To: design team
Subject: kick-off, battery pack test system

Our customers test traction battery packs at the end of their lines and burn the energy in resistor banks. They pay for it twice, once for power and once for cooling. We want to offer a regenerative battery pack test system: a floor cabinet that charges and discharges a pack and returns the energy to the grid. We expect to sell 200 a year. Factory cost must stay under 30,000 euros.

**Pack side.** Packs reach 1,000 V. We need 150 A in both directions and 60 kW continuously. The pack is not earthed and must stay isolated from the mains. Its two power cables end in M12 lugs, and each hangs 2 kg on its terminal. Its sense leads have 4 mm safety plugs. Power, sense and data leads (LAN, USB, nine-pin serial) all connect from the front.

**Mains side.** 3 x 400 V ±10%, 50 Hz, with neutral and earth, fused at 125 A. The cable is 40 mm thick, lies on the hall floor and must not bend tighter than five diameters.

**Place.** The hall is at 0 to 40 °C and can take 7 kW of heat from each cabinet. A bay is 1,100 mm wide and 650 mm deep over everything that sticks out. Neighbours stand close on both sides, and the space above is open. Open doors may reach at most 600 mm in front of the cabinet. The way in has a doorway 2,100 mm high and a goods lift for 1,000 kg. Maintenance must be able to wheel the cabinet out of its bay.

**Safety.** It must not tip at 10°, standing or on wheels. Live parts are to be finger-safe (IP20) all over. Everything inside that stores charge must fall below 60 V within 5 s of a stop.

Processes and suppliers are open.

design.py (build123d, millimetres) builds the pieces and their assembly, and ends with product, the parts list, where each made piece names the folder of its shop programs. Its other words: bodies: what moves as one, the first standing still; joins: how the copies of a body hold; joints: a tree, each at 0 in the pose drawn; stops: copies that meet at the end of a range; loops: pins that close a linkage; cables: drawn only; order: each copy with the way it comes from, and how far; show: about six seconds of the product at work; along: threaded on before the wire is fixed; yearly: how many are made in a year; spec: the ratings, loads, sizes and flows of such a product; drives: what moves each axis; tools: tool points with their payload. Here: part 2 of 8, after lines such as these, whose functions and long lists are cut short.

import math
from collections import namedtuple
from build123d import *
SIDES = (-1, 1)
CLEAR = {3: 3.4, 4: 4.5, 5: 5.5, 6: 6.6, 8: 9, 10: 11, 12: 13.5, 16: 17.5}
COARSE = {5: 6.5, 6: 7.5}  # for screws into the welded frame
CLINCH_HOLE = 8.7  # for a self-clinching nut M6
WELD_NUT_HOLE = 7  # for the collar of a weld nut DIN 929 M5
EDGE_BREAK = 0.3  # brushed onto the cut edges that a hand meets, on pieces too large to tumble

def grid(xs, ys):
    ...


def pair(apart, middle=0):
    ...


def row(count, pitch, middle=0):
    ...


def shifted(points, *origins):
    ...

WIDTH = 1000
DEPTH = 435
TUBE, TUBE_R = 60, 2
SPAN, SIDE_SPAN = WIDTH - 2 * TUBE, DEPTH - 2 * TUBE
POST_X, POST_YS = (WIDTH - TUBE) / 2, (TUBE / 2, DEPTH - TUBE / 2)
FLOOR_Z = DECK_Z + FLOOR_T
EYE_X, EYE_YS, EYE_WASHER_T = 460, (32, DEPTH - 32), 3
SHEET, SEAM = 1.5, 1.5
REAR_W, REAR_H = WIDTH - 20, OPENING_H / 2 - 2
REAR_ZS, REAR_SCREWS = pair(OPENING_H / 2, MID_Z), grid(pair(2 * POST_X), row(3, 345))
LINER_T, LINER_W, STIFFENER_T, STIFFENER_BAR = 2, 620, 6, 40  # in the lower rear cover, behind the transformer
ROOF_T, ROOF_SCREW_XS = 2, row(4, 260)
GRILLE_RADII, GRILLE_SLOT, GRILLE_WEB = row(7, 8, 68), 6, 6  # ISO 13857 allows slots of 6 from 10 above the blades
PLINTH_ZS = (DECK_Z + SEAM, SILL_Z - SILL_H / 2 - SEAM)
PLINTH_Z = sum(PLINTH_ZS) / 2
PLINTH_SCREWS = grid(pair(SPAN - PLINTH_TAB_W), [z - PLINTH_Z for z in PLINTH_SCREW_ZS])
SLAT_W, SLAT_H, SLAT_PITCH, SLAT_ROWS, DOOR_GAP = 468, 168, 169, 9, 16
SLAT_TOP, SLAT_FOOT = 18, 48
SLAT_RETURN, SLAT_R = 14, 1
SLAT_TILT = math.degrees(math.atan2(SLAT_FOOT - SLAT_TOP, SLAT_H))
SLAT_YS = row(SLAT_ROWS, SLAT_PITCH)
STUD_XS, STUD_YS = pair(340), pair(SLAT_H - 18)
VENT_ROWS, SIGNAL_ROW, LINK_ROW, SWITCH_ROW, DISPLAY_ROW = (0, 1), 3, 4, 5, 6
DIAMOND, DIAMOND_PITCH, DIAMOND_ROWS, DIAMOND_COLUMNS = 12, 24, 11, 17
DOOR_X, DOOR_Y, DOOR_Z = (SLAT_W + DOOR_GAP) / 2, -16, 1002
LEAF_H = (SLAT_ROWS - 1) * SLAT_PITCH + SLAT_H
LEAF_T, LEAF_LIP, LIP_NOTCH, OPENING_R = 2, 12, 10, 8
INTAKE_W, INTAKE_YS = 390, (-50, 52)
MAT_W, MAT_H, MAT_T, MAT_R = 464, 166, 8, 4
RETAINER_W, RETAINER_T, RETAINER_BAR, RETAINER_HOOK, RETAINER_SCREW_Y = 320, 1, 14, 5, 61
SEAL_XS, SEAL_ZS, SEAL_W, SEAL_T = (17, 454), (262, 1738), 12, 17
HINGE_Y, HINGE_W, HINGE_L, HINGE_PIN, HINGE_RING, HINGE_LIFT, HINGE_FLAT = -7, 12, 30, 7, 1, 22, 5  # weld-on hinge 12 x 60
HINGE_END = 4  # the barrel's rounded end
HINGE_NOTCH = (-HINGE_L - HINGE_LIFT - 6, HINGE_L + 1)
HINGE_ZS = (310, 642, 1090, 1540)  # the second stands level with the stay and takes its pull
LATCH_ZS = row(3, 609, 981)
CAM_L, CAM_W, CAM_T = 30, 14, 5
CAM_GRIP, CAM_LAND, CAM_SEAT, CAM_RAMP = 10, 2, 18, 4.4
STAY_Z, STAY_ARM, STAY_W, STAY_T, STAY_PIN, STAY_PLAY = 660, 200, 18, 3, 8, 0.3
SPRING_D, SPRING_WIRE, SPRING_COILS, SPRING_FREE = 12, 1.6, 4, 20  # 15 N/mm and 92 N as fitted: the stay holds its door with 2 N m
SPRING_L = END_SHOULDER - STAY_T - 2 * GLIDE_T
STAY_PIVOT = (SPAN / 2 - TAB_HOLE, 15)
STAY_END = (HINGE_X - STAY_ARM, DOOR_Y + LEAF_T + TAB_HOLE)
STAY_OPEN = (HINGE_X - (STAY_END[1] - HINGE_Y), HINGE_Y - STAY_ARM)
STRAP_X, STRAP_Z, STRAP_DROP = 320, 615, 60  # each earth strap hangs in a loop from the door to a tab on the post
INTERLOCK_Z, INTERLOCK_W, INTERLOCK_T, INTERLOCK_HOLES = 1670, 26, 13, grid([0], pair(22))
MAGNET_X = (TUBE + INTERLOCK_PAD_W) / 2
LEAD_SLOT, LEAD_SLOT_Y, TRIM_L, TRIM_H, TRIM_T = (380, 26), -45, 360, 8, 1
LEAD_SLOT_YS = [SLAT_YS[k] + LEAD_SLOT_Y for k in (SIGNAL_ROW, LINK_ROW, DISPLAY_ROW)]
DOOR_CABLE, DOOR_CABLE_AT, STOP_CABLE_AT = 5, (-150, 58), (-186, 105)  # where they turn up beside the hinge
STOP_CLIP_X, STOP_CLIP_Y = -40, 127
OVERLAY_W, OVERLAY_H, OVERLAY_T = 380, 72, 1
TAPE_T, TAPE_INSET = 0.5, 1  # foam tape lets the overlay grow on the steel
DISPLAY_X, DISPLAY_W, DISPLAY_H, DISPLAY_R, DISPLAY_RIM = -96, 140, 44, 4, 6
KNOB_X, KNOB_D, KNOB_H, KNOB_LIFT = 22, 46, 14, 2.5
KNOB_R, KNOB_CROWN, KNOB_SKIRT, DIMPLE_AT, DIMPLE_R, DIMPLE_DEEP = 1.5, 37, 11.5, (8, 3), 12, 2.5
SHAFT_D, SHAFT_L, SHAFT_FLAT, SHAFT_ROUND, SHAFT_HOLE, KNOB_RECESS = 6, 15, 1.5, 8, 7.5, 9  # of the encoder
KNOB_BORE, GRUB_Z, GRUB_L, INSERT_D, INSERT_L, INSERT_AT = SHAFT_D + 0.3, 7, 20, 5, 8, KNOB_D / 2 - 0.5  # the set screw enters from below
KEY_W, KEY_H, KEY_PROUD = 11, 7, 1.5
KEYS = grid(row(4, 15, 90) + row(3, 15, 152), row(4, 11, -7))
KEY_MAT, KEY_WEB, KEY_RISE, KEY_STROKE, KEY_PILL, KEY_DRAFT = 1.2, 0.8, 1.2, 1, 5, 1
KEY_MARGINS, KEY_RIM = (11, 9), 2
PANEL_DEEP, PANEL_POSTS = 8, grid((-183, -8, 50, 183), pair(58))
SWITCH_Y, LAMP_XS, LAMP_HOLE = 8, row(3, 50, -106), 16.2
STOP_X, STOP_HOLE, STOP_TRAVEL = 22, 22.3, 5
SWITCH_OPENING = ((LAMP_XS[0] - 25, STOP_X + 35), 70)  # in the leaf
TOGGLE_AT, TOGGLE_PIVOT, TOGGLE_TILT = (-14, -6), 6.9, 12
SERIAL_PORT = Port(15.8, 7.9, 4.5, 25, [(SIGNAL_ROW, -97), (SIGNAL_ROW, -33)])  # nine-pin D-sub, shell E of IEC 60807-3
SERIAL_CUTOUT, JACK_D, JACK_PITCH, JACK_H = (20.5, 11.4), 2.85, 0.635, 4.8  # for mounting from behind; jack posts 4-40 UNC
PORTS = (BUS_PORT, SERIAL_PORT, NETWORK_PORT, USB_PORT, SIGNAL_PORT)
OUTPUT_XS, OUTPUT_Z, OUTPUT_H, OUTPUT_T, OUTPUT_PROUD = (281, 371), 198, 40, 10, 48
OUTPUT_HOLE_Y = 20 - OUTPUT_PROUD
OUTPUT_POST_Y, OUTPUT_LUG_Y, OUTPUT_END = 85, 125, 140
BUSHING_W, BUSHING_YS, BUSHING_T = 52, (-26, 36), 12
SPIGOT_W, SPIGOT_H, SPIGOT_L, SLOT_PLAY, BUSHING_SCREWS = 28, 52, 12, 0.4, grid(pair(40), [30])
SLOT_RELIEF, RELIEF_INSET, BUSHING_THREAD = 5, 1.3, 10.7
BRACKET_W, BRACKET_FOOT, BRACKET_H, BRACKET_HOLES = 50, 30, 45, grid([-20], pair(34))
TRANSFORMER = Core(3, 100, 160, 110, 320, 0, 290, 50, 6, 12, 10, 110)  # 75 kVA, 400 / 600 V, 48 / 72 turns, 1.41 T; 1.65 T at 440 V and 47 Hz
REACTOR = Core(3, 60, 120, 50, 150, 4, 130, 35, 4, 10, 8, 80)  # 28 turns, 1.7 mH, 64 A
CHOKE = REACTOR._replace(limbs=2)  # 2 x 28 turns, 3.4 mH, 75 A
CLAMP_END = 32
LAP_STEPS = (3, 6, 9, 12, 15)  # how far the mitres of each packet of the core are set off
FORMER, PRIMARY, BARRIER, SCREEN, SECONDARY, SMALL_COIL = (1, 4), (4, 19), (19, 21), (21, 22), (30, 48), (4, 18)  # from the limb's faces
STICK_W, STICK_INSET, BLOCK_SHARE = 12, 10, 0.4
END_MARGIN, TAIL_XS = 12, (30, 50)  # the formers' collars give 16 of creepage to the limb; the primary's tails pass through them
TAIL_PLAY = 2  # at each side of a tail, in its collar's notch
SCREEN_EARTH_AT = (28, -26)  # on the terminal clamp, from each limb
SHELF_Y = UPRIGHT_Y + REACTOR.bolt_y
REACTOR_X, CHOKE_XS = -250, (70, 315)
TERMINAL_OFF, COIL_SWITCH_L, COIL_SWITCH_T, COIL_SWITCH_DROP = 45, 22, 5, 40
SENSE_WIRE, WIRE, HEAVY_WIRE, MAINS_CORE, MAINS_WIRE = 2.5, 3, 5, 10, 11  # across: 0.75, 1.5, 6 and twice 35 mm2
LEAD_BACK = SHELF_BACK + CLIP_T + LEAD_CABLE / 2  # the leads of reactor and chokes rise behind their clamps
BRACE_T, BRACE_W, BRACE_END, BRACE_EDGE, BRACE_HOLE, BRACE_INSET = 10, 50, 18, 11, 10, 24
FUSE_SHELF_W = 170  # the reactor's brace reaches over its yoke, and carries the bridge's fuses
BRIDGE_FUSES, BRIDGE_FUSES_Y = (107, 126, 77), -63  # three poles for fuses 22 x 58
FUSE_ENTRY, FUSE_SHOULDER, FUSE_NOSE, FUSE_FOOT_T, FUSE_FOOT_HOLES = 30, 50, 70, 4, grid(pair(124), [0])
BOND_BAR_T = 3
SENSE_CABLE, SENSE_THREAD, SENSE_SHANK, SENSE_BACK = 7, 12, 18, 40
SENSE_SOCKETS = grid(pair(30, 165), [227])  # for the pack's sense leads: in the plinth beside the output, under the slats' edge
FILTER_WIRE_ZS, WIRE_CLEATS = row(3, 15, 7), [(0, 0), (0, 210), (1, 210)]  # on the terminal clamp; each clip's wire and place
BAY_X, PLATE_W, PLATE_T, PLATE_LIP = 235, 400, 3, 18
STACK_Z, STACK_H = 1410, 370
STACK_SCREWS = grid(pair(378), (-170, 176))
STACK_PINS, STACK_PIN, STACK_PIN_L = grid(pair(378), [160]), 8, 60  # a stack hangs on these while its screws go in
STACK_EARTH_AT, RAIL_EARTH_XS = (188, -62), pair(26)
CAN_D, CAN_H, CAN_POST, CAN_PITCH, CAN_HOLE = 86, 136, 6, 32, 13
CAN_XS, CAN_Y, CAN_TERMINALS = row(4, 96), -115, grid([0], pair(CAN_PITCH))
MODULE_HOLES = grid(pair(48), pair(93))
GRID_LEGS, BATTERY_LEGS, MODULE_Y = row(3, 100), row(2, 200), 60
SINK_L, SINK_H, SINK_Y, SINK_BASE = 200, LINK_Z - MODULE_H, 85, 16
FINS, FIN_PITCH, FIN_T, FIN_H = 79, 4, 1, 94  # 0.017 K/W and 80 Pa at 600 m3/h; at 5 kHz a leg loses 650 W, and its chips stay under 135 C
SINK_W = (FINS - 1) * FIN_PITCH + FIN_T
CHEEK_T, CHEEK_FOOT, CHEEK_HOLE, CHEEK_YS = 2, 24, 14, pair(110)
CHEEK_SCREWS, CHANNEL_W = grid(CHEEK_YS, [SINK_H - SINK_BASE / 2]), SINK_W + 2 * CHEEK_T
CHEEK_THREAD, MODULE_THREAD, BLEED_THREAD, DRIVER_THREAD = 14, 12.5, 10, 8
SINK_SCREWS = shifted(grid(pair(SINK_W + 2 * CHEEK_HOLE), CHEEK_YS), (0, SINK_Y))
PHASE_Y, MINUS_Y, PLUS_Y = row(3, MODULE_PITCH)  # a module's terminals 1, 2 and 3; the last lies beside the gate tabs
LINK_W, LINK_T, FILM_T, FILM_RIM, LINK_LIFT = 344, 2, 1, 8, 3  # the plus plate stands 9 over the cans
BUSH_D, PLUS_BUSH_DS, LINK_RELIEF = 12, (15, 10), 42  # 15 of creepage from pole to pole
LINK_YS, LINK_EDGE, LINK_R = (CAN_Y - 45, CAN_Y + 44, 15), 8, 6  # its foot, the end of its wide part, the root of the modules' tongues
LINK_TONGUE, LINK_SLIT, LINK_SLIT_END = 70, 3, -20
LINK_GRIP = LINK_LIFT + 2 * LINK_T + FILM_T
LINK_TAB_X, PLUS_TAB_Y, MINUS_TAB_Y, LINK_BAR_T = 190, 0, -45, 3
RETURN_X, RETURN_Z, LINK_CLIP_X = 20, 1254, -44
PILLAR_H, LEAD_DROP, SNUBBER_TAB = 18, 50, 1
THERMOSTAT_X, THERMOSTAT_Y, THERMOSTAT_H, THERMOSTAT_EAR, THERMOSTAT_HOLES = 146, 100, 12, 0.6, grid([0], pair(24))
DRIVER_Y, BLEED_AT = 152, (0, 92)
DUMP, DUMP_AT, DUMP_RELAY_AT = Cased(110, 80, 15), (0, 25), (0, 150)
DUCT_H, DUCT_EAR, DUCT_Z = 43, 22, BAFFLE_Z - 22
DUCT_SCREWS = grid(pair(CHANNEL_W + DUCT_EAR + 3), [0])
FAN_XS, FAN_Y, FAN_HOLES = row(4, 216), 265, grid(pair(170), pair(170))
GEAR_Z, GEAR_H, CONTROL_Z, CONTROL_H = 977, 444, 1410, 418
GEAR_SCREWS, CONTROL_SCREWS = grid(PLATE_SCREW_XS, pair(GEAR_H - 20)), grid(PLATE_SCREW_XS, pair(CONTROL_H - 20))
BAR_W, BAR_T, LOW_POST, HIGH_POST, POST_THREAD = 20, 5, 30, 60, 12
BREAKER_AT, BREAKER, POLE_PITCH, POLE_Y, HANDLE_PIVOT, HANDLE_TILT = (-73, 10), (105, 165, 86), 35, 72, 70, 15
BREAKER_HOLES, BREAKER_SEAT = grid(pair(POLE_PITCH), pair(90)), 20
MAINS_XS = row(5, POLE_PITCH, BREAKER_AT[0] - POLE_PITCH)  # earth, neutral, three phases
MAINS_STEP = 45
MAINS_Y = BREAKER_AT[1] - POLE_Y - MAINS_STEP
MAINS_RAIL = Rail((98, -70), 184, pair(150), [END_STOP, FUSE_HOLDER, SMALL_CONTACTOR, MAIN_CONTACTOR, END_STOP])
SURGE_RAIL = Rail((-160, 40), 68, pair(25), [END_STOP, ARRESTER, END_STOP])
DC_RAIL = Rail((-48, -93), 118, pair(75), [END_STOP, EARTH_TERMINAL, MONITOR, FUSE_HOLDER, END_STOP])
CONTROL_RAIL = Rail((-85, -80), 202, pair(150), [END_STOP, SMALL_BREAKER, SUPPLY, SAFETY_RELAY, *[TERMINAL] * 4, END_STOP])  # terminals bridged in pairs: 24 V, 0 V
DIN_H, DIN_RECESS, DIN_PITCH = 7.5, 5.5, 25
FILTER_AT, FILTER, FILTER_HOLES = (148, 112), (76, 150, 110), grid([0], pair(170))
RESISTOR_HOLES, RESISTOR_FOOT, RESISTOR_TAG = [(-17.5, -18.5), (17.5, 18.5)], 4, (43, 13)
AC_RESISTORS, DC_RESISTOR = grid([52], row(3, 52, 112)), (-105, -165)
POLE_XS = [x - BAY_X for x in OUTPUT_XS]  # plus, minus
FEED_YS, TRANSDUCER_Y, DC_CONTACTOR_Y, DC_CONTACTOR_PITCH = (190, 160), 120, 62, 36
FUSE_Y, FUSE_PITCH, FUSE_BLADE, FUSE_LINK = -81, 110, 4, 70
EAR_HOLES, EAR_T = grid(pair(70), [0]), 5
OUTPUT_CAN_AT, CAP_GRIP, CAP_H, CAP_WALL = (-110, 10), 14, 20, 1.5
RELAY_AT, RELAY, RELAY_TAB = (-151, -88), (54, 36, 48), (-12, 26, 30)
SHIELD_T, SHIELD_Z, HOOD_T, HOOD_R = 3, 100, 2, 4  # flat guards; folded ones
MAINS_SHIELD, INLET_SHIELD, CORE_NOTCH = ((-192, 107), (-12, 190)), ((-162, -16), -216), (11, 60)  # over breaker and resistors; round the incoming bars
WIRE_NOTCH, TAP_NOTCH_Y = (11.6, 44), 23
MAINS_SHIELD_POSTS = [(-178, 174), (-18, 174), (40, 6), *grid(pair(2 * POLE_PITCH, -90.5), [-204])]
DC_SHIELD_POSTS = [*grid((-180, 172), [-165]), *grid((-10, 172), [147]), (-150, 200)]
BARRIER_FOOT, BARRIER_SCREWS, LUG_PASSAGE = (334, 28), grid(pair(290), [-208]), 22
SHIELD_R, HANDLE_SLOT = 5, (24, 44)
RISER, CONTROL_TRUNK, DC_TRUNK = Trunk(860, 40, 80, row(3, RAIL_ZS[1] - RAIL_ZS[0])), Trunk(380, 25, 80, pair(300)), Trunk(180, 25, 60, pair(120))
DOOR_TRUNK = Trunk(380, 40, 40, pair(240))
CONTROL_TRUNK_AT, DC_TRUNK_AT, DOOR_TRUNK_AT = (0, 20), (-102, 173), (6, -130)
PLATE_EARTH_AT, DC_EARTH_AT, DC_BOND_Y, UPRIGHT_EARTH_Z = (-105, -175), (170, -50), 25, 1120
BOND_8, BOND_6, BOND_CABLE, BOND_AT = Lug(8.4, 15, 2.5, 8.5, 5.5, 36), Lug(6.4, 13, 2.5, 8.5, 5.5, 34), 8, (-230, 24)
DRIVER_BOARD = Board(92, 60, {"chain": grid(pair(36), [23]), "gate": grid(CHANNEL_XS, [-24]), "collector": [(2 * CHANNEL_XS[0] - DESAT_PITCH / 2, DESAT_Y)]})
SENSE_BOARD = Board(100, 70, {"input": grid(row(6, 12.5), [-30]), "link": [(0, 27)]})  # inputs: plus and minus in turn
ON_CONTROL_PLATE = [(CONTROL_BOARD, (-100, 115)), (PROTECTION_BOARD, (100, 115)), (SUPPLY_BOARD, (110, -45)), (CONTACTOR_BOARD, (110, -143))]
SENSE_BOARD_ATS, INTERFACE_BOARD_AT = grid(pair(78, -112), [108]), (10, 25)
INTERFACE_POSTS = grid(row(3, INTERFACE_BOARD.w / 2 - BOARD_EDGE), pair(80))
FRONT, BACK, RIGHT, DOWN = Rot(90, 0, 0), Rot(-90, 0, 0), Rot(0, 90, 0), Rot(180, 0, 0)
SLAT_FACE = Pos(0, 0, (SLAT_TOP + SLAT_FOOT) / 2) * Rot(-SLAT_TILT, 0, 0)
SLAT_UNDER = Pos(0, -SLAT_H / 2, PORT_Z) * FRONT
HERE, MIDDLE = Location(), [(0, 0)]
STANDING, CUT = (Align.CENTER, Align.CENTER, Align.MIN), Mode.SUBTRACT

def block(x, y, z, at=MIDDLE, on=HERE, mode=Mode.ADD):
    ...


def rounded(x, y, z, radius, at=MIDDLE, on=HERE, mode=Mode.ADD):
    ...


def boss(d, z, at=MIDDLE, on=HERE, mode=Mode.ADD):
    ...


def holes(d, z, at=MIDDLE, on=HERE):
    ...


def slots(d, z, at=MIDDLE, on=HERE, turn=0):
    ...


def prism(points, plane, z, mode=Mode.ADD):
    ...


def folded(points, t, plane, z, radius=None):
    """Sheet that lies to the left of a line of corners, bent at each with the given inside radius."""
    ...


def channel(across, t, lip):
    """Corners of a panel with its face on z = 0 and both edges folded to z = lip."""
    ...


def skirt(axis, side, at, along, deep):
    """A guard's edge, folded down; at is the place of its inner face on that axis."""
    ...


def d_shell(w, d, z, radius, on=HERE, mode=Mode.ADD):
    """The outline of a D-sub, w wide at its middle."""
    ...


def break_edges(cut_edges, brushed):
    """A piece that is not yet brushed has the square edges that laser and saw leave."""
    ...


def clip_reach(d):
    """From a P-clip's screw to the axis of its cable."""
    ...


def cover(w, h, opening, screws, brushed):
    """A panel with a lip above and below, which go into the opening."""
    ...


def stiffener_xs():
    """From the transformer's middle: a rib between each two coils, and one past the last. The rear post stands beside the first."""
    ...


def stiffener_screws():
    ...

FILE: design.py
def make_lower_rear_cover(brushed=True):
    inside = [REAR_FACES[0].inverse() * at for at in on(LINER, stiffener_screws())]
    return cover(REAR_W, REAR_H, SPAN, REAR_SCREWS + [tuple(at.position)[:2] for at in inside], brushed)


def liner_outline():
    return (-LINER_W / 2, stiffener_xs()[-1] + STIFFENER_BAR / 2), TRANSFORMER.window_h + 2 * STIFFENER_BAR


def make_cover_liner():
    """The insulating barrier between the secondary coils and the rear cover."""
    with BuildPart() as liner:
        rounded(*liner_outline(), (0, LINER_T), SHIELD_R)
        holes(CLEAR[6], (0, LINER_T), stiffener_screws())  # room for the sheet to grow round M5 screws
    return liner.part


def make_cover_stiffener():
    """It clamps the liner to the cover. Pushed in by 2, its rails meet the transformer's yoke clamps, and its ribs hold the cover off the coils."""
    through, (along, high) = (0, STIFFENER_T), liner_outline()
    with BuildPart() as ladder:
        rounded(along, high, through, SHIELD_R)
        for x, rib in zip([-LINER_W, *stiffener_xs()], stiffener_xs()):
            rounded((x + STIFFENER_BAR / 2, rib - STIFFENER_BAR / 2), TRANSFORMER.window_h, through, SHIELD_R, mode=CUT)
        holes(5, through, stiffener_screws())
    return ladder.part


def make_roof(brushed=True):
    through, from_front = (0, ROOF_T), Pos(0, -DEPTH / 2)
    with BuildSketch() as grille:
        for r in GRILLE_RADII:
            web = math.degrees((GRILLE_SLOT + GRILLE_WEB) / r)
            for quarter in range(4):
                SlotArc(Edge.make_circle(r, start_angle=90 * quarter + web / 2, end_angle=90 * (quarter + 1) - web / 2), GRILLE_SLOT)
    with BuildPart() as roof:
        with BuildSketch():
            RectangleRounded(WIDTH, DEPTH, TUBE_R)
            with Locations(*grid(FAN_XS, [FAN_Y - DEPTH / 2])):
                add(grille.sketch, mode=CUT)
        extrude(amount=ROOF_T)
        under, *_, top = faces().sort_by(Axis.Z)
        break_edges(top.edges() + under.outer_wire().edges(), brushed)
        holes(COARSE[5], through, grid(ROOF_SCREW_XS, POST_YS), from_front)
        holes(CLEAR[5], through, shifted(FAN_HOLES, *grid(FAN_XS, [FAN_Y])), from_front)
        holes(CLEAR[16], through, grid(pair(2 * EYE_X), EYE_YS), from_front)
    return roof.part


def make_plinth_cover(brushed=True):
    through, outlets = (-SHEET, 0), grid(OUTPUT_XS, [OUTPUT_Z - PLINTH_Z])
    with BuildPart() as cover:
        rounded(SPAN - 2 * SEAM, PLINTH_ZS[1] - PLINTH_ZS[0], through, 1)
        break_edges(faces().filter_by(Axis.Z).edges(), brushed)
        rounded(SPIGOT_W + 0.6, SPIGOT_H + 0.6, through, 3, outlets, mode=CUT)
        holes(COARSE[5], through, PLINTH_SCREWS)
        holes(CLEAR[4], through, shifted(BUSHING_SCREWS, *outlets))
        holes(SENSE_THREAD + 0.2, through, shifted(SENSE_SOCKETS, (0, -PLINTH_Z)))
    return cover.part


# ======== Doors


def door_leaf(side, brushed):
    """A pan, hinged on the given side, with an opening behind each slat that needs one."""
    through, edge = (-LEAF_T, 0), SLAT_W / 2
    flat = 4 * LEAF_T + 1
    folded(channel(LEAF_H, LEAF_T, -LEAF_LIP), LEAF_T, Plane.YZ, SLAT_W - flat)
    folded(channel(SLAT_W, LEAF_T, -LEAF_LIP), LEAF_T, Plane.XZ, LEAF_H - flat)
    hinges, latches = ([z - DOOR_Z for z in zs] for zs in (HINGE_ZS, LATCH_ZS))
    block(LIP_NOTCH, HINGE_NOTCH, (-LEAF_LIP, 0), grid([side * edge], hinges), mode=CUT)
    block((-side * LIP_NOTCH / 2, 0), (0, HINGE_L - HINGE_END), through, grid([side * edge], hinges))  # a tongue stays flat for each hinge
    block(CAM_L + 2 - DOOR_GAP, CAM_L + 2, (DOOR_Y + CAM_GRIP, 0), grid([-side * edge], latches), mode=CUT)  # the cam bears on what is left of the lip
    lip_faces = faces().filter_by(lambda face: math.isclose(face.bounding_box().max.Z, -2 * LEAF_T, abs_tol=0.01))
    break_edges(lip_faces.edges().filter_by_position(Axis.Z, -LEAF_LIP - 1, -3 * LEAF_T), brushed)
    tongue_ends = faces().filter_by(lambda face: math.isclose(face.center().X, side * edge) and face.center().Z > -LEAF_T)
    break_edges(tongue_ends.edges(), brushed)
    holes(CLEAR[4], through, shifted(grid(STUD_XS, STUD_YS), *grid([0], SLAT_YS)))
    rounded(INTAKE_W, INTAKE_YS, through, OPENING_R, [(0, SLAT_YS[k]) for k in VENT_ROWS], mode=CUT)
    holes(WELD_NUT_HOLE, through, [(0, SLAT_YS[k] + RETAINER_SCREW_Y) for k in VENT_ROWS])
    holes(4, through, shifted(INTERLOCK_HOLES, (side * (MAGNET_X - DOOR_X), INTERLOCK_Z - DOOR_Z)))
    holes(6, through, [(side * (STRAP_X - DOOR_X), STRAP_Z - DOOR_Z)])


def door_clips():
    """On the left leaf's back: the door cable's clip, then two on the stop cable."""
    (x, y), back = STOP_CABLE_AT, Pos(0, 0, -LEAF_T) * Rot(0, 180, 0)
    return [Pos(at) * back * Rot(0, 0, turn) * Pos(-clip_reach(DOOR_CABLE), 0) for at, turn in ((DOOR_CABLE_AT, 0), ((x, STOP_CLIP_Y), 0), ((STOP_CLIP_X, y), -90))]


def weld_nuts():
    """On the left leaf's face, for its clips and its wiring duct."""
    return [tuple(at.position)[:2] for at in door_clips()] + shifted(grid(DOOR_TRUNK.screws, [0]), DOOR_TRUNK_AT)


def make_left_door_leaf(brushed=True):
    through = (-LEAF_T, 0)
    with BuildPart() as leaf:
        door_leaf(-1, brushed)
        rounded(*SWITCH_OPENING, through, OPENING_R, [(0, SLAT_YS[SWITCH_ROW])], mode=CUT)
        rounded(*LEAD_SLOT, through, OPENING_R, grid([0], LEAD_SLOT_YS), mode=CUT)
        holes(WELD_NUT_HOLE, through, weld_nuts())
        holes(3, through, shifted(INTERFACE_POSTS, INTERFACE_BOARD_AT))
    return leaf.part


def make_right_door_leaf(brushed=True):
    with BuildPart() as leaf:
        door_leaf(1, brushed)
    return leaf.part


def slat_depth(y, under=0):
    """How far the sloping face, or a plane that far under it, stands off the leaf."""
    tilt = math.radians(SLAT_TILT)
    return (SLAT_TOP + SLAT_FOOT) / 2 - y * math.tan(tilt) - under / math.cos(tilt)


def slat_shell(brushed):
    """A hollow wedge: face, top, underside, two returns that take the studs, and two end walls."""
    h, bend = SLAT_H / 2, SHEET + SLAT_R
    folded([(h - SLAT_RETURN, 0), (h, 0), (h, SLAT_TOP), (-h, SLAT_FOOT), (-h, 0), (SLAT_RETURN - h, 0)], SHEET, Plane.YZ, SLAT_W - 2 * SHEET - 1, SLAT_R)
    block(2 * bend, 2 * SLAT_H, (-bend - 1, 1), grid(pair(SLAT_W), [0]), SLAT_FACE, CUT)  # corner reliefs
    folded(channel(SLAT_W, SHEET, -2 * bend), SHEET, Plane(SLAT_FACE * FRONT), SLAT_H - 4, SLAT_R)
    for side in SIDES:
        wall = [(-h, 0.3), (h, 0.3), (h, slat_depth(h, bend + 1)), (-h, slat_depth(-h, bend + 1))]
        prism(wall, Plane.YZ, (side * SLAT_W / 2, side * (SLAT_W / 2 - SHEET)))
    ends = faces().filter_by(Axis.X).sort_by(Axis.X)
    break_edges([edge for end in (ends[0], ends[-1]) for axis in (Axis.Y, Axis.Z) for edge in end.edges().filter_by(axis)], brushed)
    holes(4, (0, SHEET), grid(STUD_XS, STUD_YS))


def port_cutouts(slat_row, brushed):
    through, places = (-SHEET, 0), [(port, SLAT_UNDER * Pos(x, port.out)) for port in PORTS for k, x in port.places if k == slat_row]
    for port, at in places:
        if port is SERIAL_PORT:
            d_shell(*SERIAL_CUTOUT, through, 3.4, at, CUT)
        else:
            block(port.w + 0.6, port.d + 0.6, through, on=at, mode=CUT)
    underside = faces().filter_by(Axis.Y).group_by(Axis.Y)[0].sort_by(SortBy.AREA)[-1]
    break_edges(underside.inner_wires().edges(), brushed)
    for port, at in places:
        if port is SERIAL_PORT:
            rounded(port.pitch + 3.2, 3.2, through, 1.5, on=at, mode=CUT)
        else:
            holes(CLEAR[3], through, grid(pair(port.pitch), [0]), at)


def panel_cutouts(through, on=HERE):
    rounded(DISPLAY_W + 0.6, DISPLAY_H + 0.6, through, DISPLAY_R, [(DISPLAY_X, 0)], on, CUT)
    rounded(KEY_W + 0.8, KEY_H + 0.8, through, 1.5, KEYS, on, CUT)
    holes(SHAFT_HOLE, through, [(KNOB_X, 0)], on)


def make_plain_slat(brushed=True):
    with BuildPart() as slat:
        slat_shell(brushed)
    return slat.part


def make_vent_slat(brushed=True):
    centres = [(x, y) for k, y in enumerate(row(DIAMOND_ROWS, DIAMOND_PITCH / 2)) for x in row(DIAMOND_COLUMNS + k % 2, DIAMOND_PITCH)]
    with BuildPart() as diamond:
        if brushed:
            block(DIAMOND + 2 * EDGE_BREAK, DIAMOND + 2 * EDGE_BREAK, 2 * EDGE_BREAK)
            chamfer(edges().group_by(Axis.Z)[0], EDGE_BREAK)
        block(DIAMOND, DIAMOND, (-SHEET, 0))
    with BuildPart() as slat:
        slat_shell(brushed)
        with Locations(*on(SLAT_FACE, centres, turn=spin(45))):
            add(diamond.part, mode=CUT)
    return slat.part


def make_signal_slat(brushed=True):
    with BuildPart() as slat:
        slat_shell(brushed)
        port_cutouts(SIGNAL_ROW, brushed)
    return slat.part


def make_link_slat(brushed=True):
    with BuildPart() as slat:
        slat_shell(brushed)
        port_cutouts(LINK_ROW, brushed)
        holes(6.2, (-SHEET, 0), [TOGGLE_AT], SLAT_UNDER)
    return slat.part


def make_switch_slat(brushed=True):
    with BuildPart() as slat:
        slat_shell(brushed)
        holes(LAMP_HOLE, (-SHEET, 0), grid(LAMP_XS, [SWITCH_Y]), SLAT_FACE)
        holes(STOP_HOLE, (-SHEET, 0), [(STOP_X, SWITCH_Y)], SLAT_FACE)  # 22 mm hole
    return slat.part


def make_display_slat(brushed=True):
    with BuildPart() as slat:
        slat_shell(brushed)
        panel_cutouts((-SHEET, 0), SLAT_FACE)
        holes(4.2, (-SHEET, 0), PANEL_POSTS, SLAT_FACE)
    return slat.part


def make_overlay():
    with BuildPart() as overlay:
        rounded(OVERLAY_W, OVERLAY_H, (0, OVERLAY_T), 2)
        panel_cutouts((0, OVERLAY_T))
    return overlay.part


def key_field(margins):
    return [(first - margin, last + margin) for first, last, margin in zip(KEYS[0], KEYS[-1], margins)]


def make_overlay_tape():
    through = (0, TAPE_T)
    with BuildPart() as tape:
        rounded(OVERLAY_W - 2 * TAPE_INSET, OVERLAY_H - 2 * TAPE_INSET, through, TAPE_INSET)
        rounded(DISPLAY_W + 2 * TAPE_INSET, DISPLAY_H + 2 * TAPE_INSET, through, TAPE_INSET, [(DISPLAY_X, 0)], mode=CUT)
        rounded(*key_field((KEY_W / 2 + TAPE_INSET, KEY_H / 2 + TAPE_INSET)), through, TAPE_INSET, mode=CUT)
        holes(SHAFT_HOLE + 2 * TAPE_INSET, through, [(KNOB_X, 0)])
    return tape.part


def make_keypad():
    """A mat on the panel board; its rim bears on the slat. Each key stands on a web at 45 degrees, over a plunger faced with carbon ink."""
    xs, ys = key_field(KEY_MARGINS)
    foot, top, w, h = KEY_MAT + KEY_RISE, PANEL_DEEP + TAPE_T + OVERLAY_T + KEY_PROUD, KEY_W + 0.3, KEY_H + 0.3
    with BuildPart() as mat:
        rounded(xs, ys, (0, KEY_MAT), 3)
        with BuildSketch(Plane.XY.offset(KEY_MAT)):
            with Locations((sum(xs) / 2, sum(ys) / 2)):
                RectangleRounded(xs[1] - xs[0], ys[1] - ys[0], 3)
        extrude(amount=PANEL_DEEP - SHEET - KEY_MAT, taper=KEY_DRAFT)
        with BuildSketch(Plane((sum(xs) / 2, sum(ys) / 2, PANEL_DEEP - SHEET), (1, 0, 0), (0, 0, -1))):
            RectangleRounded(xs[1] - xs[0] - 2 * KEY_RIM, ys[1] - ys[0] - 2 * KEY_RIM, 1)
        extrude(amount=PANEL_DEEP - SHEET - KEY_MAT, taper=KEY_DRAFT, mode=CUT)
        for z, grow, rise, taper, mode in ((KEY_MAT, KEY_RISE, KEY_RISE, 45, Mode.ADD), (foot, 0, top - foot, KEY_DRAFT, Mode.ADD),
                                           (0, KEY_RISE - KEY_WEB, KEY_MAT, 0, CUT), (KEY_MAT, KEY_RISE - KEY_WEB, KEY_RISE, 45, CUT)):
            with BuildSketch(Plane.XY.offset(z)):
                with Locations(*KEYS):
                    RectangleRounded(w + 2 * grow, h + 2 * grow, 1.65 + grow)
            extrude(amount=rise, taper=taper, mode=mode)
        boss(KEY_PILL, (KEY_STROKE, foot), KEYS)
    return mat.part


def make_knob():
    seat = -SHEET - KNOB_LIFT
    with BuildPart() as knob:
        for d, high in ((KNOB_D, KNOB_SKIRT), (KNOB_CROWN, KNOB_H)):
            boss(d, (0, high))
            fillet(knob.edges().group_by(Axis.Z)[-1], KNOB_R)
        with Locations((*DIMPLE_AT, KNOB_H + DIMPLE_R - DIMPLE_DEEP)):
            Sphere(DIMPLE_R, mode=CUT)  # finger dimple
        holes(KNOB_RECESS, (0, seat + SHAFT_ROUND))
        holes(KNOB_BORE, (0, seat + SHAFT_L))
        holes(CLEAR[4], (0, KNOB_D), [(0, GRUB_Z)], FRONT)
        holes(INSERT_D, (INSERT_AT - INSERT_L - 1, KNOB_D), [(0, GRUB_Z)], FRONT)
    return knob.part


def make_filter_mat():
    with BuildPart() as mat:
        rounded(MAT_W, MAT_H, (-MAT_T, 0), MAT_R)
    return mat.part


def make_filter_retainer():
    """It hooks over the intake's lower edge, clear of the seal. With its thumb screw undone it lifts out, and the mat is drawn through the intake."""
    low, high = INTAKE_YS[0] + 1, INTAKE_YS[1] - RETAINER_HOOK - 2
    crown = [(y, slat_depth(y, SHEET + MAT_T)) for y in (high, low)]
    window = (RETAINER_W - 3 * RETAINER_BAR) / 2
    with BuildPart() as frame:
        folded([(RETAINER_SCREW_Y + 8, -LEAF_T), (high, -LEAF_T), *crown, (low, RETAINER_T), (INTAKE_YS[0] - RETAINER_HOOK, RETAINER_T)], RETAINER_T, Plane.YZ, RETAINER_W)
        rounded(window, high - low - 12, 3 * RETAINER_T, OPENING_R, grid(pair(window + RETAINER_BAR), [0]),
                Pos(0, (low + high) / 2, slat_depth((low + high) / 2, SHEET + MAT_T)) * Rot(-SLAT_TILT, 0, 0), CUT)
        holes(CLEAR[5], (-LEAF_T - RETAINER_T, 0), [(0, RETAINER_SCREW_Y)])
    return frame.part


def make_door_seal():
    """At its free height; the shut door squeezes it by 3."""
    w, h = SEAL_XS[1] - SEAL_XS[0], SEAL_ZS[1] - SEAL_ZS[0]
    with BuildPart() as seal:
        block(w, h, (0, SEAL_T))
        block(w - 2 * SEAL_W, h - 2 * SEAL_W, (0, SEAL_T), mode=CUT)
        chamfer(seal.edges().group_by(Axis.Z)[-1], SEAL_W / 4)
    return seal.part


def make_door_stay():
    """The door's pin reaches the end of the slot when the door stands square."""
    near, far = math.dist(STAY_PIVOT, STAY_END) - 3, math.dist(STAY_PIVOT, STAY_OPEN) - STAY_PLAY / 2
    with BuildPart() as stay:
        with BuildSketch():
            SlotCenterPoint(((far + 3) / 2, 0), (0, 0), STAY_W)
            SlotCenterPoint(((near + far) / 2, 0), (far, 0), STAY_PIN + STAY_PLAY, mode=CUT)
            Circle((STAY_PIN + STAY_PLAY) / 2, mode=CUT)
        extrude(amount=STAY_T)
    return stay.part


def make_stay_spring():
    return sleeve(SPRING_D, SPRING_D - 2 * SPRING_WIRE, SPRING_L)


# ======== Wound parts: z = 0 under the lower yoke


def limb_xs(c):
    return row(c.limbs, c.limb + c.window_w)


def window_xs(c):
    return row(c.limbs - 1, c.limb + c.window_w)


def foot_xs(c):
    return limb_xs(c)[0], limb_xs(c)[-1]


def foot_holes(c):
    return grid(foot_xs(c), pair(2 * c.bolt_y))


def core_width(c):
    return c.limbs * (c.limb + c.window_w) - c.window_w


def yoke_z(c):
    return c.limb + c.window_h + c.gap


def coil_z(c):
    return (c.limb + yoke_z(c) - c.coil_h) / 2


def mitred(outline):
    """Step-lap strips: the mitres move on one way from packet to packet, so a yoke laps on the limbs from one side and is never caught between two packets."""
    packet = TRANSFORMER.stack / len(LAP_STEPS)
    with BuildPart() as stack:
        for step, y in zip(LAP_STEPS, row(len(LAP_STEPS), packet)):
            prism(outline(step), Plane.XZ, pair(packet, y))
    return stack.part


def yoke(c):
    with BuildPart() as stack:
        block(core_width(c), c.stack, (0, c.limb))
    return stack.part


def wound_layer(c, build, z):
    for off, mode in zip(build[::-1], (Mode.ADD, CUT)):
        rounded(c.limb + 2 * off, c.stack + 2 * off, z, off, mode=mode)


def winding(c, build, margin=0):
    with BuildPart() as coil:
        wound_layer(c, build, (margin, c.coil_h - margin))
    return coil.part


def collared_former(c, build):
    """Tape builds both ends up to the winding's thickness; the blocks clamp the winding through these collars."""
    wound_layer(c, FORMER, (0, c.coil_h))
    for z in (0, c.coil_h - END_MARGIN):
        wound_layer(c, (FORMER[0], build[1]), (z, z + END_MARGIN))


def primary_tails(mode, play=0):
    """The star point's end leaves below, the line's end above."""
    c, (near, far) = TRANSFORMER, TAIL_XS
    for side, z in zip(SIDES, (c.coil_h - END_MARGIN, 0)):
        block((side * (near - play), side * (far + play)), [-c.stack / 2 - off for off in PRIMARY], (z, z + END_MARGIN), mode=mode)


def open_core(c):
    """E or U laminations: the limbs are one with the lower yoke, and earthed with it."""
    with BuildPart() as stack:
        block(core_width(c), c.stack, (0, c.limb))
        block(c.limb, c.stack, (0, c.limb + c.window_h), grid(limb_xs(c), [0]))
    return stack.part


def clamp_channel(c):
    """A channel with its back on y = 0, against the yoke."""
    length, line = core_width(c) + 2 * CLAMP_END, c.stack / 2 - c.bolt_y
    block(length, (-c.flange, 0), c.limb)
    block(length, (-c.flange, -c.wall), c.limb - 2 * c.wall, mode=CUT)
    holes(CLEAR[c.bolt], (0, c.wall), grid(pair(length - CLAMP_END), [0]), FRONT)
    holes(CLEAR[c.rod], c.limb, grid([*window_xs(c), *foot_xs(c)], [line]))  # tie rods; feet below, lifting eyes above


def top_threads(c):
    """M6 in an inductor clamp's flange: for the lead brace behind, and the earth bar in front."""
    return pair(2 * (limb_xs(c)[-1] - BRACE_INSET))


def yoke_clamp(c):
    with BuildPart() as clamp:
        clamp_channel(c)
        if c.gap:
            holes(6, (0, c.limb), grid(top_threads(c), [c.stack / 2 - c.bolt_y]))
    return clamp.part


def bond_bar_xs():
    return [REACTOR_X + top_threads(REACTOR)[0], *[x + top_threads(CHOKE)[0] for x in CHOKE_XS]]


def make_inductor_earth_bar():
    """It lies on the front clamps of reactor and chokes; its holes leave M6 screws room for the errors in their places."""
    return flat_bar(BOND_BAR_T, [(x, 8) for x in bond_bar_xs()])


def coil_strip(c):
    """It lies between a clamp and the coils' ends; the tie rods pass through it."""
    through = (0, coil_z(c) - c.limb)
    with BuildPart() as strip:
        block(core_width(c), (-c.flange, -FORMER[0]), through)
        holes(CLEAR[c.rod], through, grid(window_xs(c), [c.stack / 2 - c.bolt_y]))
    return strip.part


def lead_brace(c, width, lead_xs):
    """It lies on the upper rear clamp, with its bolts on y = 0; the leads are threaded through before they get their lugs."""
    through, reach = (0, BRACE_T), LEAD_BACK - SHELF_Y - c.bolt_y
    block(core_width(c) - c.limb + 2 * BRACE_END, (reach + BRACE_EDGE - width, reach + BRACE_EDGE), through)
    holes(CLEAR[6], through, grid(top_threads(c), [0]))
    holes(CLEAR[c.rod], through, grid(window_xs(c), [0]))  # lifting eyes
    holes(BRACE_HOLE, through, grid(lead_xs, [reach]))


def fuse_poles():
    return row(3, BRIDGE_FUSES[0] / 3)


def make_outer_limb():
    """Its long edge lies toward +x."""
    a, h = TRANSFORMER.limb / 2, TRANSFORMER.window_h / 2
    return mitred(lambda s: [(-a, -h - s), (a - s, -h - 2 * a), (a, -h - 2 * a), (a, h + 2 * a), (a - s, h + 2 * a), (-a, h + s)])


def make_centre_limb():
    a, h = TRANSFORMER.limb / 2, TRANSFORMER.window_h / 2
    return mitred(lambda s: [(-a, -h - s), (0, -h - a - s), (a, -h - s), (a, h + s), (0, h + a + s), (-a, h + s)])


def make_transformer_yoke():
    a, w = TRANSFORMER.limb / 2, core_width(TRANSFORMER) / 2
    return mitred(lambda s: [(s - w, 0), (w - s, 0), (w - 2 * a - s, 2 * a), (a + s, 2 * a), (0, a - s), (-a - s, 2 * a), (2 * a + s - w, 2 * a)])


def make_transformer_former():
    with BuildPart() as former:
        collared_former(TRANSFORMER, PRIMARY)
        primary_tails(CUT, TAIL_PLAY)
    return former.part


def make_primary_winding():
    with BuildPart() as coil:
        wound_layer(TRANSFORMER, PRIMARY, (END_MARGIN, TRANSFORMER.coil_h - END_MARGIN))
        primary_tails(Mode.ADD)
    return coil.part


def make_barrier_wrap():
    return winding(TRANSFORMER, BARRIER)


def make_screen_winding():
    """One turn of foil, insulated at its lap; it leads the bridge's switching currents to earth."""
    return winding(TRANSFORMER, SCREEN)


def make_secondary_winding():
    return winding(TRANSFORMER, SECONDARY)


def make_duct_stick():
    with BuildPart() as stick:
        block(STICK_W, SECONDARY[0] - SCREEN[1], (0, TRANSFORMER.coil_h))
    return stick.part


def make_transformer_clamp():
    return yoke_clamp(TRANSFORMER)


def wire_cleats():
    """From the middle of the terminal clamp's web; the clips reach toward each other."""
    return [Pos(x, FILTER_WIRE_ZS[k]) * Rot(0, 0, -90 * SIDES[k]) * Pos(-clip_reach(HEAVY_WIRE), 0) for k, x in WIRE_CLEATS]


def screen_earths():
    return shifted(grid(limb_xs(TRANSFORMER), [0]), SCREEN_EARTH_AT)


def make_terminal_clamp():
    c = TRANSFORMER
    with BuildPart() as clamp:
        clamp_channel(c)
        holes(CLEAR[8], (0, c.limb), [(x + side * TERMINAL_OFF, c.stack / 2 - c.bolt_y) for x in limb_xs(c) for side in SIDES])
        holes(5, (0, c.wall), [tuple(at.position)[:2] for at in wire_cleats()], FRONT)
        holes(6, (0, c.wall), [BOND_AT, *screen_earths()], FRONT)  # earth
    return clamp.part


def make_transformer_block():
    c = TRANSFORMER
    with BuildPart() as spacer:
        block(BLOCK_SHARE * c.limb, (-c.flange, -FORMER[0]), (0, coil_z(c) - c.limb))
    return spacer.part


def make_reactor_core():
    return open_core(REACTOR)


def make_reactor_yoke():
    return yoke(REACTOR)


def make_reactor_clamp():
    return yoke_clamp(REACTOR)


def make_reactor_lead_brace():
    with BuildPart() as brace:
        lead_brace(REACTOR, FUSE_SHELF_W, fuse_poles())
        holes(5, (0, BRACE_T), shifted(FUSE_FOOT_HOLES, (0, BRIDGE_FUSES_Y)))
    return brace.part


def make_choke_core():
    return open_core(CHOKE)


def make_choke_yoke():
    return yoke(CHOKE)


def make_choke_clamp():
    return yoke_clamp(CHOKE)


def make_choke_lead_brace():
    with BuildPart() as brace:
        lead_brace(CHOKE, BRACE_W, limb_xs(CHOKE))
    return brace.part


def make_inductor_former():
    with BuildPart() as former:
        collared_former(REACTOR, SMALL_COIL)
    return former.part


def make_inductor_winding():
    return winding(REACTOR, SMALL_COIL, END_MARGIN)


def make_reactor_block():
    return coil_strip(REACTOR)


def make_choke_block():
    return coil_strip(CHOKE)


def make_gap_spacer():
    """The air gap lies on top of each limb, 20 above the winding."""
    with BuildPart() as spacer:
        block(REACTOR.limb, REACTOR.stack, (0, REACTOR.gap))
    return spacer.part

# ======== Power stacks


def make_stack_plate():
    through = (-PLATE_T, 0)
    with BuildPart() as plate:
        rounded(PLATE_W, STACK_H, through, 3)
        holes(COARSE[6], through, STACK_SCREWS)
        holes(STACK_PIN + 0.6, through, STACK_PINS[:1])
        slots(STACK_PIN + 0.6, through, STACK_PINS[1:])
        holes(6, through, grid(pair(2 * STACK_EARTH_AT[0]), STACK_EARTH_AT[1:]))
        holes(CLINCH_HOLE, through, SINK_SCREWS)
        holes(CAN_HOLE, through, grid(CAN_XS, [CAN_Y]))
    return plate.part


def heat_sink(legs, thermostat_x):
    """Skived fins, which point at the stack plate; it and two cheeks close the air channels."""
    along, root = pair(SINK_L, SINK_Y), SINK_H - SINK_BASE
    block(SINK_W, along, (root, SINK_H))
    block(FIN_T, along, (root - FIN_H, root), grid(row(FINS, FIN_PITCH), [0]))
    for side in SIDES:
        holes(6, (side * SINK_W / 2, side * (SINK_W / 2 - CHEEK_THREAD)), shifted(CHEEK_SCREWS, (SINK_Y, 0)), Plane.YZ.location)
    holes(6, (SINK_H - MODULE_THREAD, SINK_H), shifted(MODULE_HOLES, *grid(legs, [MODULE_Y])))
    holes(3, (SINK_H - DRIVER_THREAD, SINK_H), shifted(board_holes(DRIVER_BOARD), *grid(legs, [DRIVER_Y])) + shifted(THERMOSTAT_HOLES, (thermostat_x, THERMOSTAT_Y)))


def make_grid_heat_sink():
    with BuildPart() as sink:
        heat_sink(GRID_LEGS, THERMOSTAT_X)
    return sink.part


def make_output_heat_sink():
    with BuildPart() as sink:
        heat_sink(BATTERY_LEGS, -THERMOSTAT_X)
        holes(4, (SINK_H - BLEED_THREAD, SINK_H), shifted(RESISTOR_HOLES, BLEED_AT))
        holes(5, (SINK_H - BLEED_THREAD, SINK_H), shifted(cased_holes(DUMP), DUMP_AT) + shifted(EAR_HOLES, DUMP_RELAY_AT))
    return sink.part


def make_sink_cheek():
    with BuildPart() as cheek:
        folded([(0, SINK_H), (0, 0), (CHEEK_FOOT, 0)], CHEEK_T, Plane.XZ, SINK_L)
        holes(CLEAR[6], (0, CHEEK_T), grid([CHEEK_HOLE], CHEEK_YS))
        holes(CLEAR[6], (0, CHEEK_T), CHEEK_SCREWS, Plane.YZ.location)
    return cheek.part


def plus_points(legs):
    return grid(CAN_XS, [CAN_Y - CAN_PITCH / 2]) + grid(legs, [MODULE_Y + PLUS_Y])


def minus_points(legs):
    return grid(CAN_XS, [CAN_Y + CAN_PITCH / 2]) + grid(legs, [MODULE_Y + MINUS_Y])


def phase_points(legs):
    return grid(legs, [MODULE_Y + PHASE_Y])


def link_plate(legs, own, other, hole, tab_side, tab_y):
    """One layer of the laminated bar, cut back round the other poles. Slits give each can a finger of its own, which bends to that can's height."""
    through, (foot, waist, root), top = (0, LINK_T), LINK_YS, own(legs)[-1][1] + LINK_EDGE
    with BuildPart() as plate:
        rounded(LINK_W, (foot, waist), through, LINK_R)
        rounded(2 * legs[-1] + LINK_TONGUE, (foot, root), through, LINK_R)
        rounded(LINK_TONGUE, (waist, top), through, LINK_R, grid(legs, [0]))
        rounded((0, tab_side * (LINK_TAB_X + LINK_EDGE)), pair(BAR_W, tab_y), through, LINK_R / 2)
        rounded(LINK_SLIT, (foot - LINK_SLIT, LINK_SLIT_END), through, 1, [((a + b) / 2, 0) for a, b in zip(CAN_XS, CAN_XS[1:])], mode=CUT)
        rounded(LINK_RELIEF, LINK_RELIEF, through, LINK_R, [p for p in other(legs) + phase_points(legs) if p[1] < top], mode=CUT)
        holes(hole, through, own(legs))
        holes(CLEAR[6], through, [(tab_side * LINK_TAB_X, tab_y)])
    return plate.part


def plus_plate(legs, tab_side):
    return link_plate(legs, plus_points, minus_points, PLUS_BUSH_DS[1] + 0.2, tab_side, PLUS_TAB_Y)


def minus_plate(legs, tab_side):
    return link_plate(legs, minus_points, plus_points, CLEAR[6], tab_side, MINUS_TAB_Y)


def link_insulation(legs):
    through, (foot, _, root) = (0, FILM_T), LINK_YS
    with BuildPart() as film:
        block(LINK_W + 2 * FILM_RIM, (foot - FILM_RIM, root + FILM_RIM), through)
        block(LINK_TONGUE + 2 * FILM_RIM, (root, MODULE_Y + PLUS_Y + LINK_EDGE + FILM_RIM), through, grid(legs, [0]))
        fillet(film.edges().filter_by(Axis.Z), LINK_R)
        holes(PLUS_BUSH_DS[1] + 0.6, through, plus_points(legs))
        holes(BUSH_D + 0.6, through, minus_points(legs) + phase_points(legs))
    return film.part


def make_grid_plus_plate():
    return plus_plate(GRID_LEGS, 1)


def make_grid_minus_plate():
    return minus_plate(GRID_LEGS, 1)


def make_grid_insulation():
    return link_insulation(GRID_LEGS)


def make_output_plus_plate():
    return plus_plate(BATTERY_LEGS, -1)


def make_output_minus_plate():
    return minus_plate(BATTERY_LEGS, -1)


def make_output_insulation():
    return link_insulation(BATTERY_LEGS)


def sleeve(d, bore, length):
    with BuildPart() as ring:
        boss(d, (0, length))
        holes(bore, (0, length))
    return ring.part


def make_plus_bush():
    """The plus plate lies on its shoulder; its neck ends level with the minus plate."""
    foot, neck = PLUS_BUSH_DS
    with BuildPart() as bush:
        boss(foot, (0, LINK_LIFT))
        boss(neck, (0, LINK_GRIP))
        holes(CLEAR[6], (0, LINK_GRIP))
    return bush.part


def make_link_bush():
    return sleeve(BUSH_D, CLEAR[6], LINK_GRIP - LINK_T)


def make_phase_pillar():
    return sleeve(BUSH_D, CLEAR[6], PILLAR_H)


def make_air_duct():
    a, deep = CHANNEL_W / 2 - SHEET, SINK_H + PLATE_T - SHEET
    ear = CHANNEL_W / 2 + DUCT_EAR
    with BuildPart() as duct:
        folded([(-ear, 0), (-a, 0), (-a, deep), (a, deep), (a, 0), (ear, 0)], SHEET, Plane.XZ, DUCT_H)
        holes(CLEAR[5], (0, SHEET), DUCT_SCREWS)
    return duct.part


# ======== Bars, plates and guards


def flat_bar(t, bolts, end=BAR_W / 2):
    """A bar along y; bolts are (y, thread size)."""
    with BuildPart() as bar:
        block(BAR_W, (bolts[0][0] - end, bolts[-1][0] + end), (0, t))
        for y, size in bolts:
            holes(CLEAR[size], (0, t), [(0, y)])
    return bar.part


def make_link_bar():
    return flat_bar(LINK_BAR_T, [(LINK_TAB_X - BAY_X, 6), (-RETURN_X, 8), (BAY_X - LINK_TAB_X, 6)], LINK_EDGE)


def make_mains_bar():
    return flat_bar(BAR_T, [(y, 8) for y in row(3, MAINS_STEP)])


def make_feed_bar():
    return flat_bar(BAR_T, [(y - FEED_YS[0], 8) for y in (DC_CONTACTOR_Y + DC_CONTACTOR_PITCH / 2, *FEED_YS[::-1])])


def make_fuse_bar():
    return flat_bar(BAR_T, [(y, 8) for y in pair(FUSE_LINK)])


def make_fuse_spacer():
    return sleeve(BAR_W, CLEAR[8], BAR_T)


def make_output_bar():
    with BuildPart() as bar:
        block(OUTPUT_T, (-OUTPUT_PROUD, OUTPUT_END), OUTPUT_H)
        holes(CLEAR[12], OUTPUT_T, [(0, OUTPUT_HOLE_Y)], RIGHT)  # for an M12 cable lug
        holes(CLEAR[8], OUTPUT_T, grid([0], (OUTPUT_POST_Y, OUTPUT_LUG_Y)), RIGHT)
    return bar.part


def make_output_bushing():
    through = (-SPIGOT_L, BUSHING_T)
    with BuildPart() as bushing:
        rounded(BUSHING_W, BUSHING_YS, (0, BUSHING_T), 2)
        rounded(SPIGOT_W, SPIGOT_H, (-SPIGOT_L, 0), 3)
        block(OUTPUT_T + SLOT_PLAY, OUTPUT_H + SLOT_PLAY, through, mode=CUT)
        holes(SLOT_RELIEF, through, grid(pair(OUTPUT_T - 2 * RELIEF_INSET), pair(OUTPUT_H - 2 * RELIEF_INSET)))  # corner reliefs
        holes(4, (0, BUSHING_THREAD), BUSHING_SCREWS)
    return bushing.part


def make_output_bracket():
    with BuildPart() as bracket:
        folded([(-BRACKET_FOOT, 0), (0, 0), (0, BRACKET_H)], PLATE_T, Plane.XZ, BRACKET_W)
        slots(CLEAR[6], (0, PLATE_T), BRACKET_HOLES)
        slots(CLEAR[8], (-PLATE_T, 0), [(0, OUTPUT_Z - FLOOR_Z)], Plane.YZ.location, 90)
    return bracket.part


def mounting_plate(height, screws, drilled):
    """drilled: the places of each hole size. The lower screws stand in slots."""
    with BuildPart() as plate:
        folded(channel(PLATE_W, PLATE_T, PLATE_LIP), PLATE_T, Plane.XZ, height)
        for d, at in {COARSE[6]: screws[1::2], **drilled}.items():
            holes(d, (-PLATE_T, 0), at)
        slots(CLEAR[6], (-PLATE_T, 0), screws[::2], turn=90)
    return plate.part


def rail_holes(*rails):
    return [p for rail in rails for p in shifted(grid(rail.screws, [0]), rail.at)]


def make_mains_plate():
    return mounting_plate(GEAR_H, GEAR_SCREWS, {
        4: shifted(RESISTOR_HOLES, *AC_RESISTORS),
        5: shifted(BREAKER_HOLES, BREAKER_AT) + rail_holes(MAINS_RAIL, SURGE_RAIL) + shifted(FILTER_HOLES, FILTER_AT) + MAINS_SHIELD_POSTS,
        CLEAR[8]: grid(MAINS_XS, [MAINS_Y])})


def dc_posts():
    return grid(POLE_XS, (FEED_YS[0], *pair(FUSE_PITCH, FUSE_Y)))


def eared_units():
    return [*grid(POLE_XS, [DC_CONTACTOR_Y]), (POLE_XS[0], TRANSDUCER_Y), RELAY_AT]


def make_dc_plate():
    return mounting_plate(GEAR_H, GEAR_SCREWS, {
        3: shifted([(y, x) for x, y in board_holes(SENSE_BOARD)], *SENSE_BOARD_ATS),
        4: shifted(RESISTOR_HOLES, DC_RESISTOR),
        5: shifted(EAR_HOLES, *eared_units()) + shifted(grid(DC_TRUNK.screws, [0]), DC_TRUNK_AT) + rail_holes(DC_RAIL) + DC_SHIELD_POSTS + BARRIER_SCREWS,
        6: [DC_EARTH_AT],
        CLEAR[8]: dc_posts(),
        CAN_HOLE: [OUTPUT_CAN_AT]})


def control_posts():
    return [p for board, at in ON_CONTROL_PLATE for p in shifted(board_holes(board), at)]


def make_control_plate():
    return mounting_plate(CONTROL_H, CONTROL_SCREWS, {
        3: control_posts(),
        5: rail_holes(CONTROL_RAIL) + shifted(grid(CONTROL_TRUNK.screws, [0]), CONTROL_TRUNK_AT),
        CLINCH_HOLE: [PLATE_EARTH_AT]})


def make_mains_guard():
    """Skirts box in what no contactor switches off: incoming bars, breaker lugs and precharge resistors. The notches pass wires but no finger."""
    through, deep = (0, HOOD_T), SHIELD_Z - 2
    ((left, right), (waist, top)), ((near, far), foot), (notch, high), (gap, rise) = MAINS_SHIELD, INLET_SHIELD, CORE_NOTCH, WIRE_NOTCH
    with BuildPart() as guard:
        block((left + HOOD_R, right - HOOD_R), (waist, top - HOOD_R), through)
        block((near + HOOD_R, far - HOOD_R), (foot + HOOD_R, waist), through)
        for side, inlet, x in zip(SIDES, (near, far), (left, right)):
            skirt("x", side, inlet, (foot + SHIELD_R, waist - SHIELD_R), deep)
            skirt("x", side, x, (waist, top - SHIELD_R), deep - DIN_H)
        skirt("y", -1, foot, (near + SHIELD_R, far - SHIELD_R), deep)
        skirt("y", 1, top, (left + SHIELD_R, right - SHIELD_R), deep)
        rounded(notch, 2 * high, (-foot, HOOD_T - foot), SHIELD_R, grid(MAINS_XS[1:], [-SHIELD_Z]), FRONT, CUT)
        rounded(gap, 2 * rise, (-top, -top - HOOD_T), SHIELD_R, grid(MAINS_XS[2:], [-SHIELD_Z]), FRONT, CUT)
        rounded(gap, 2 * rise, (right, right + HOOD_T), SHIELD_R, [(TAP_NOTCH_Y, -SHIELD_Z)], Plane.YZ.location, CUT)
        rounded(*HANDLE_SLOT, through, SHIELD_R, [BREAKER_AT], mode=CUT)
        holes(CLEAR[5], through, MAINS_SHIELD_POSTS)
    return guard.part
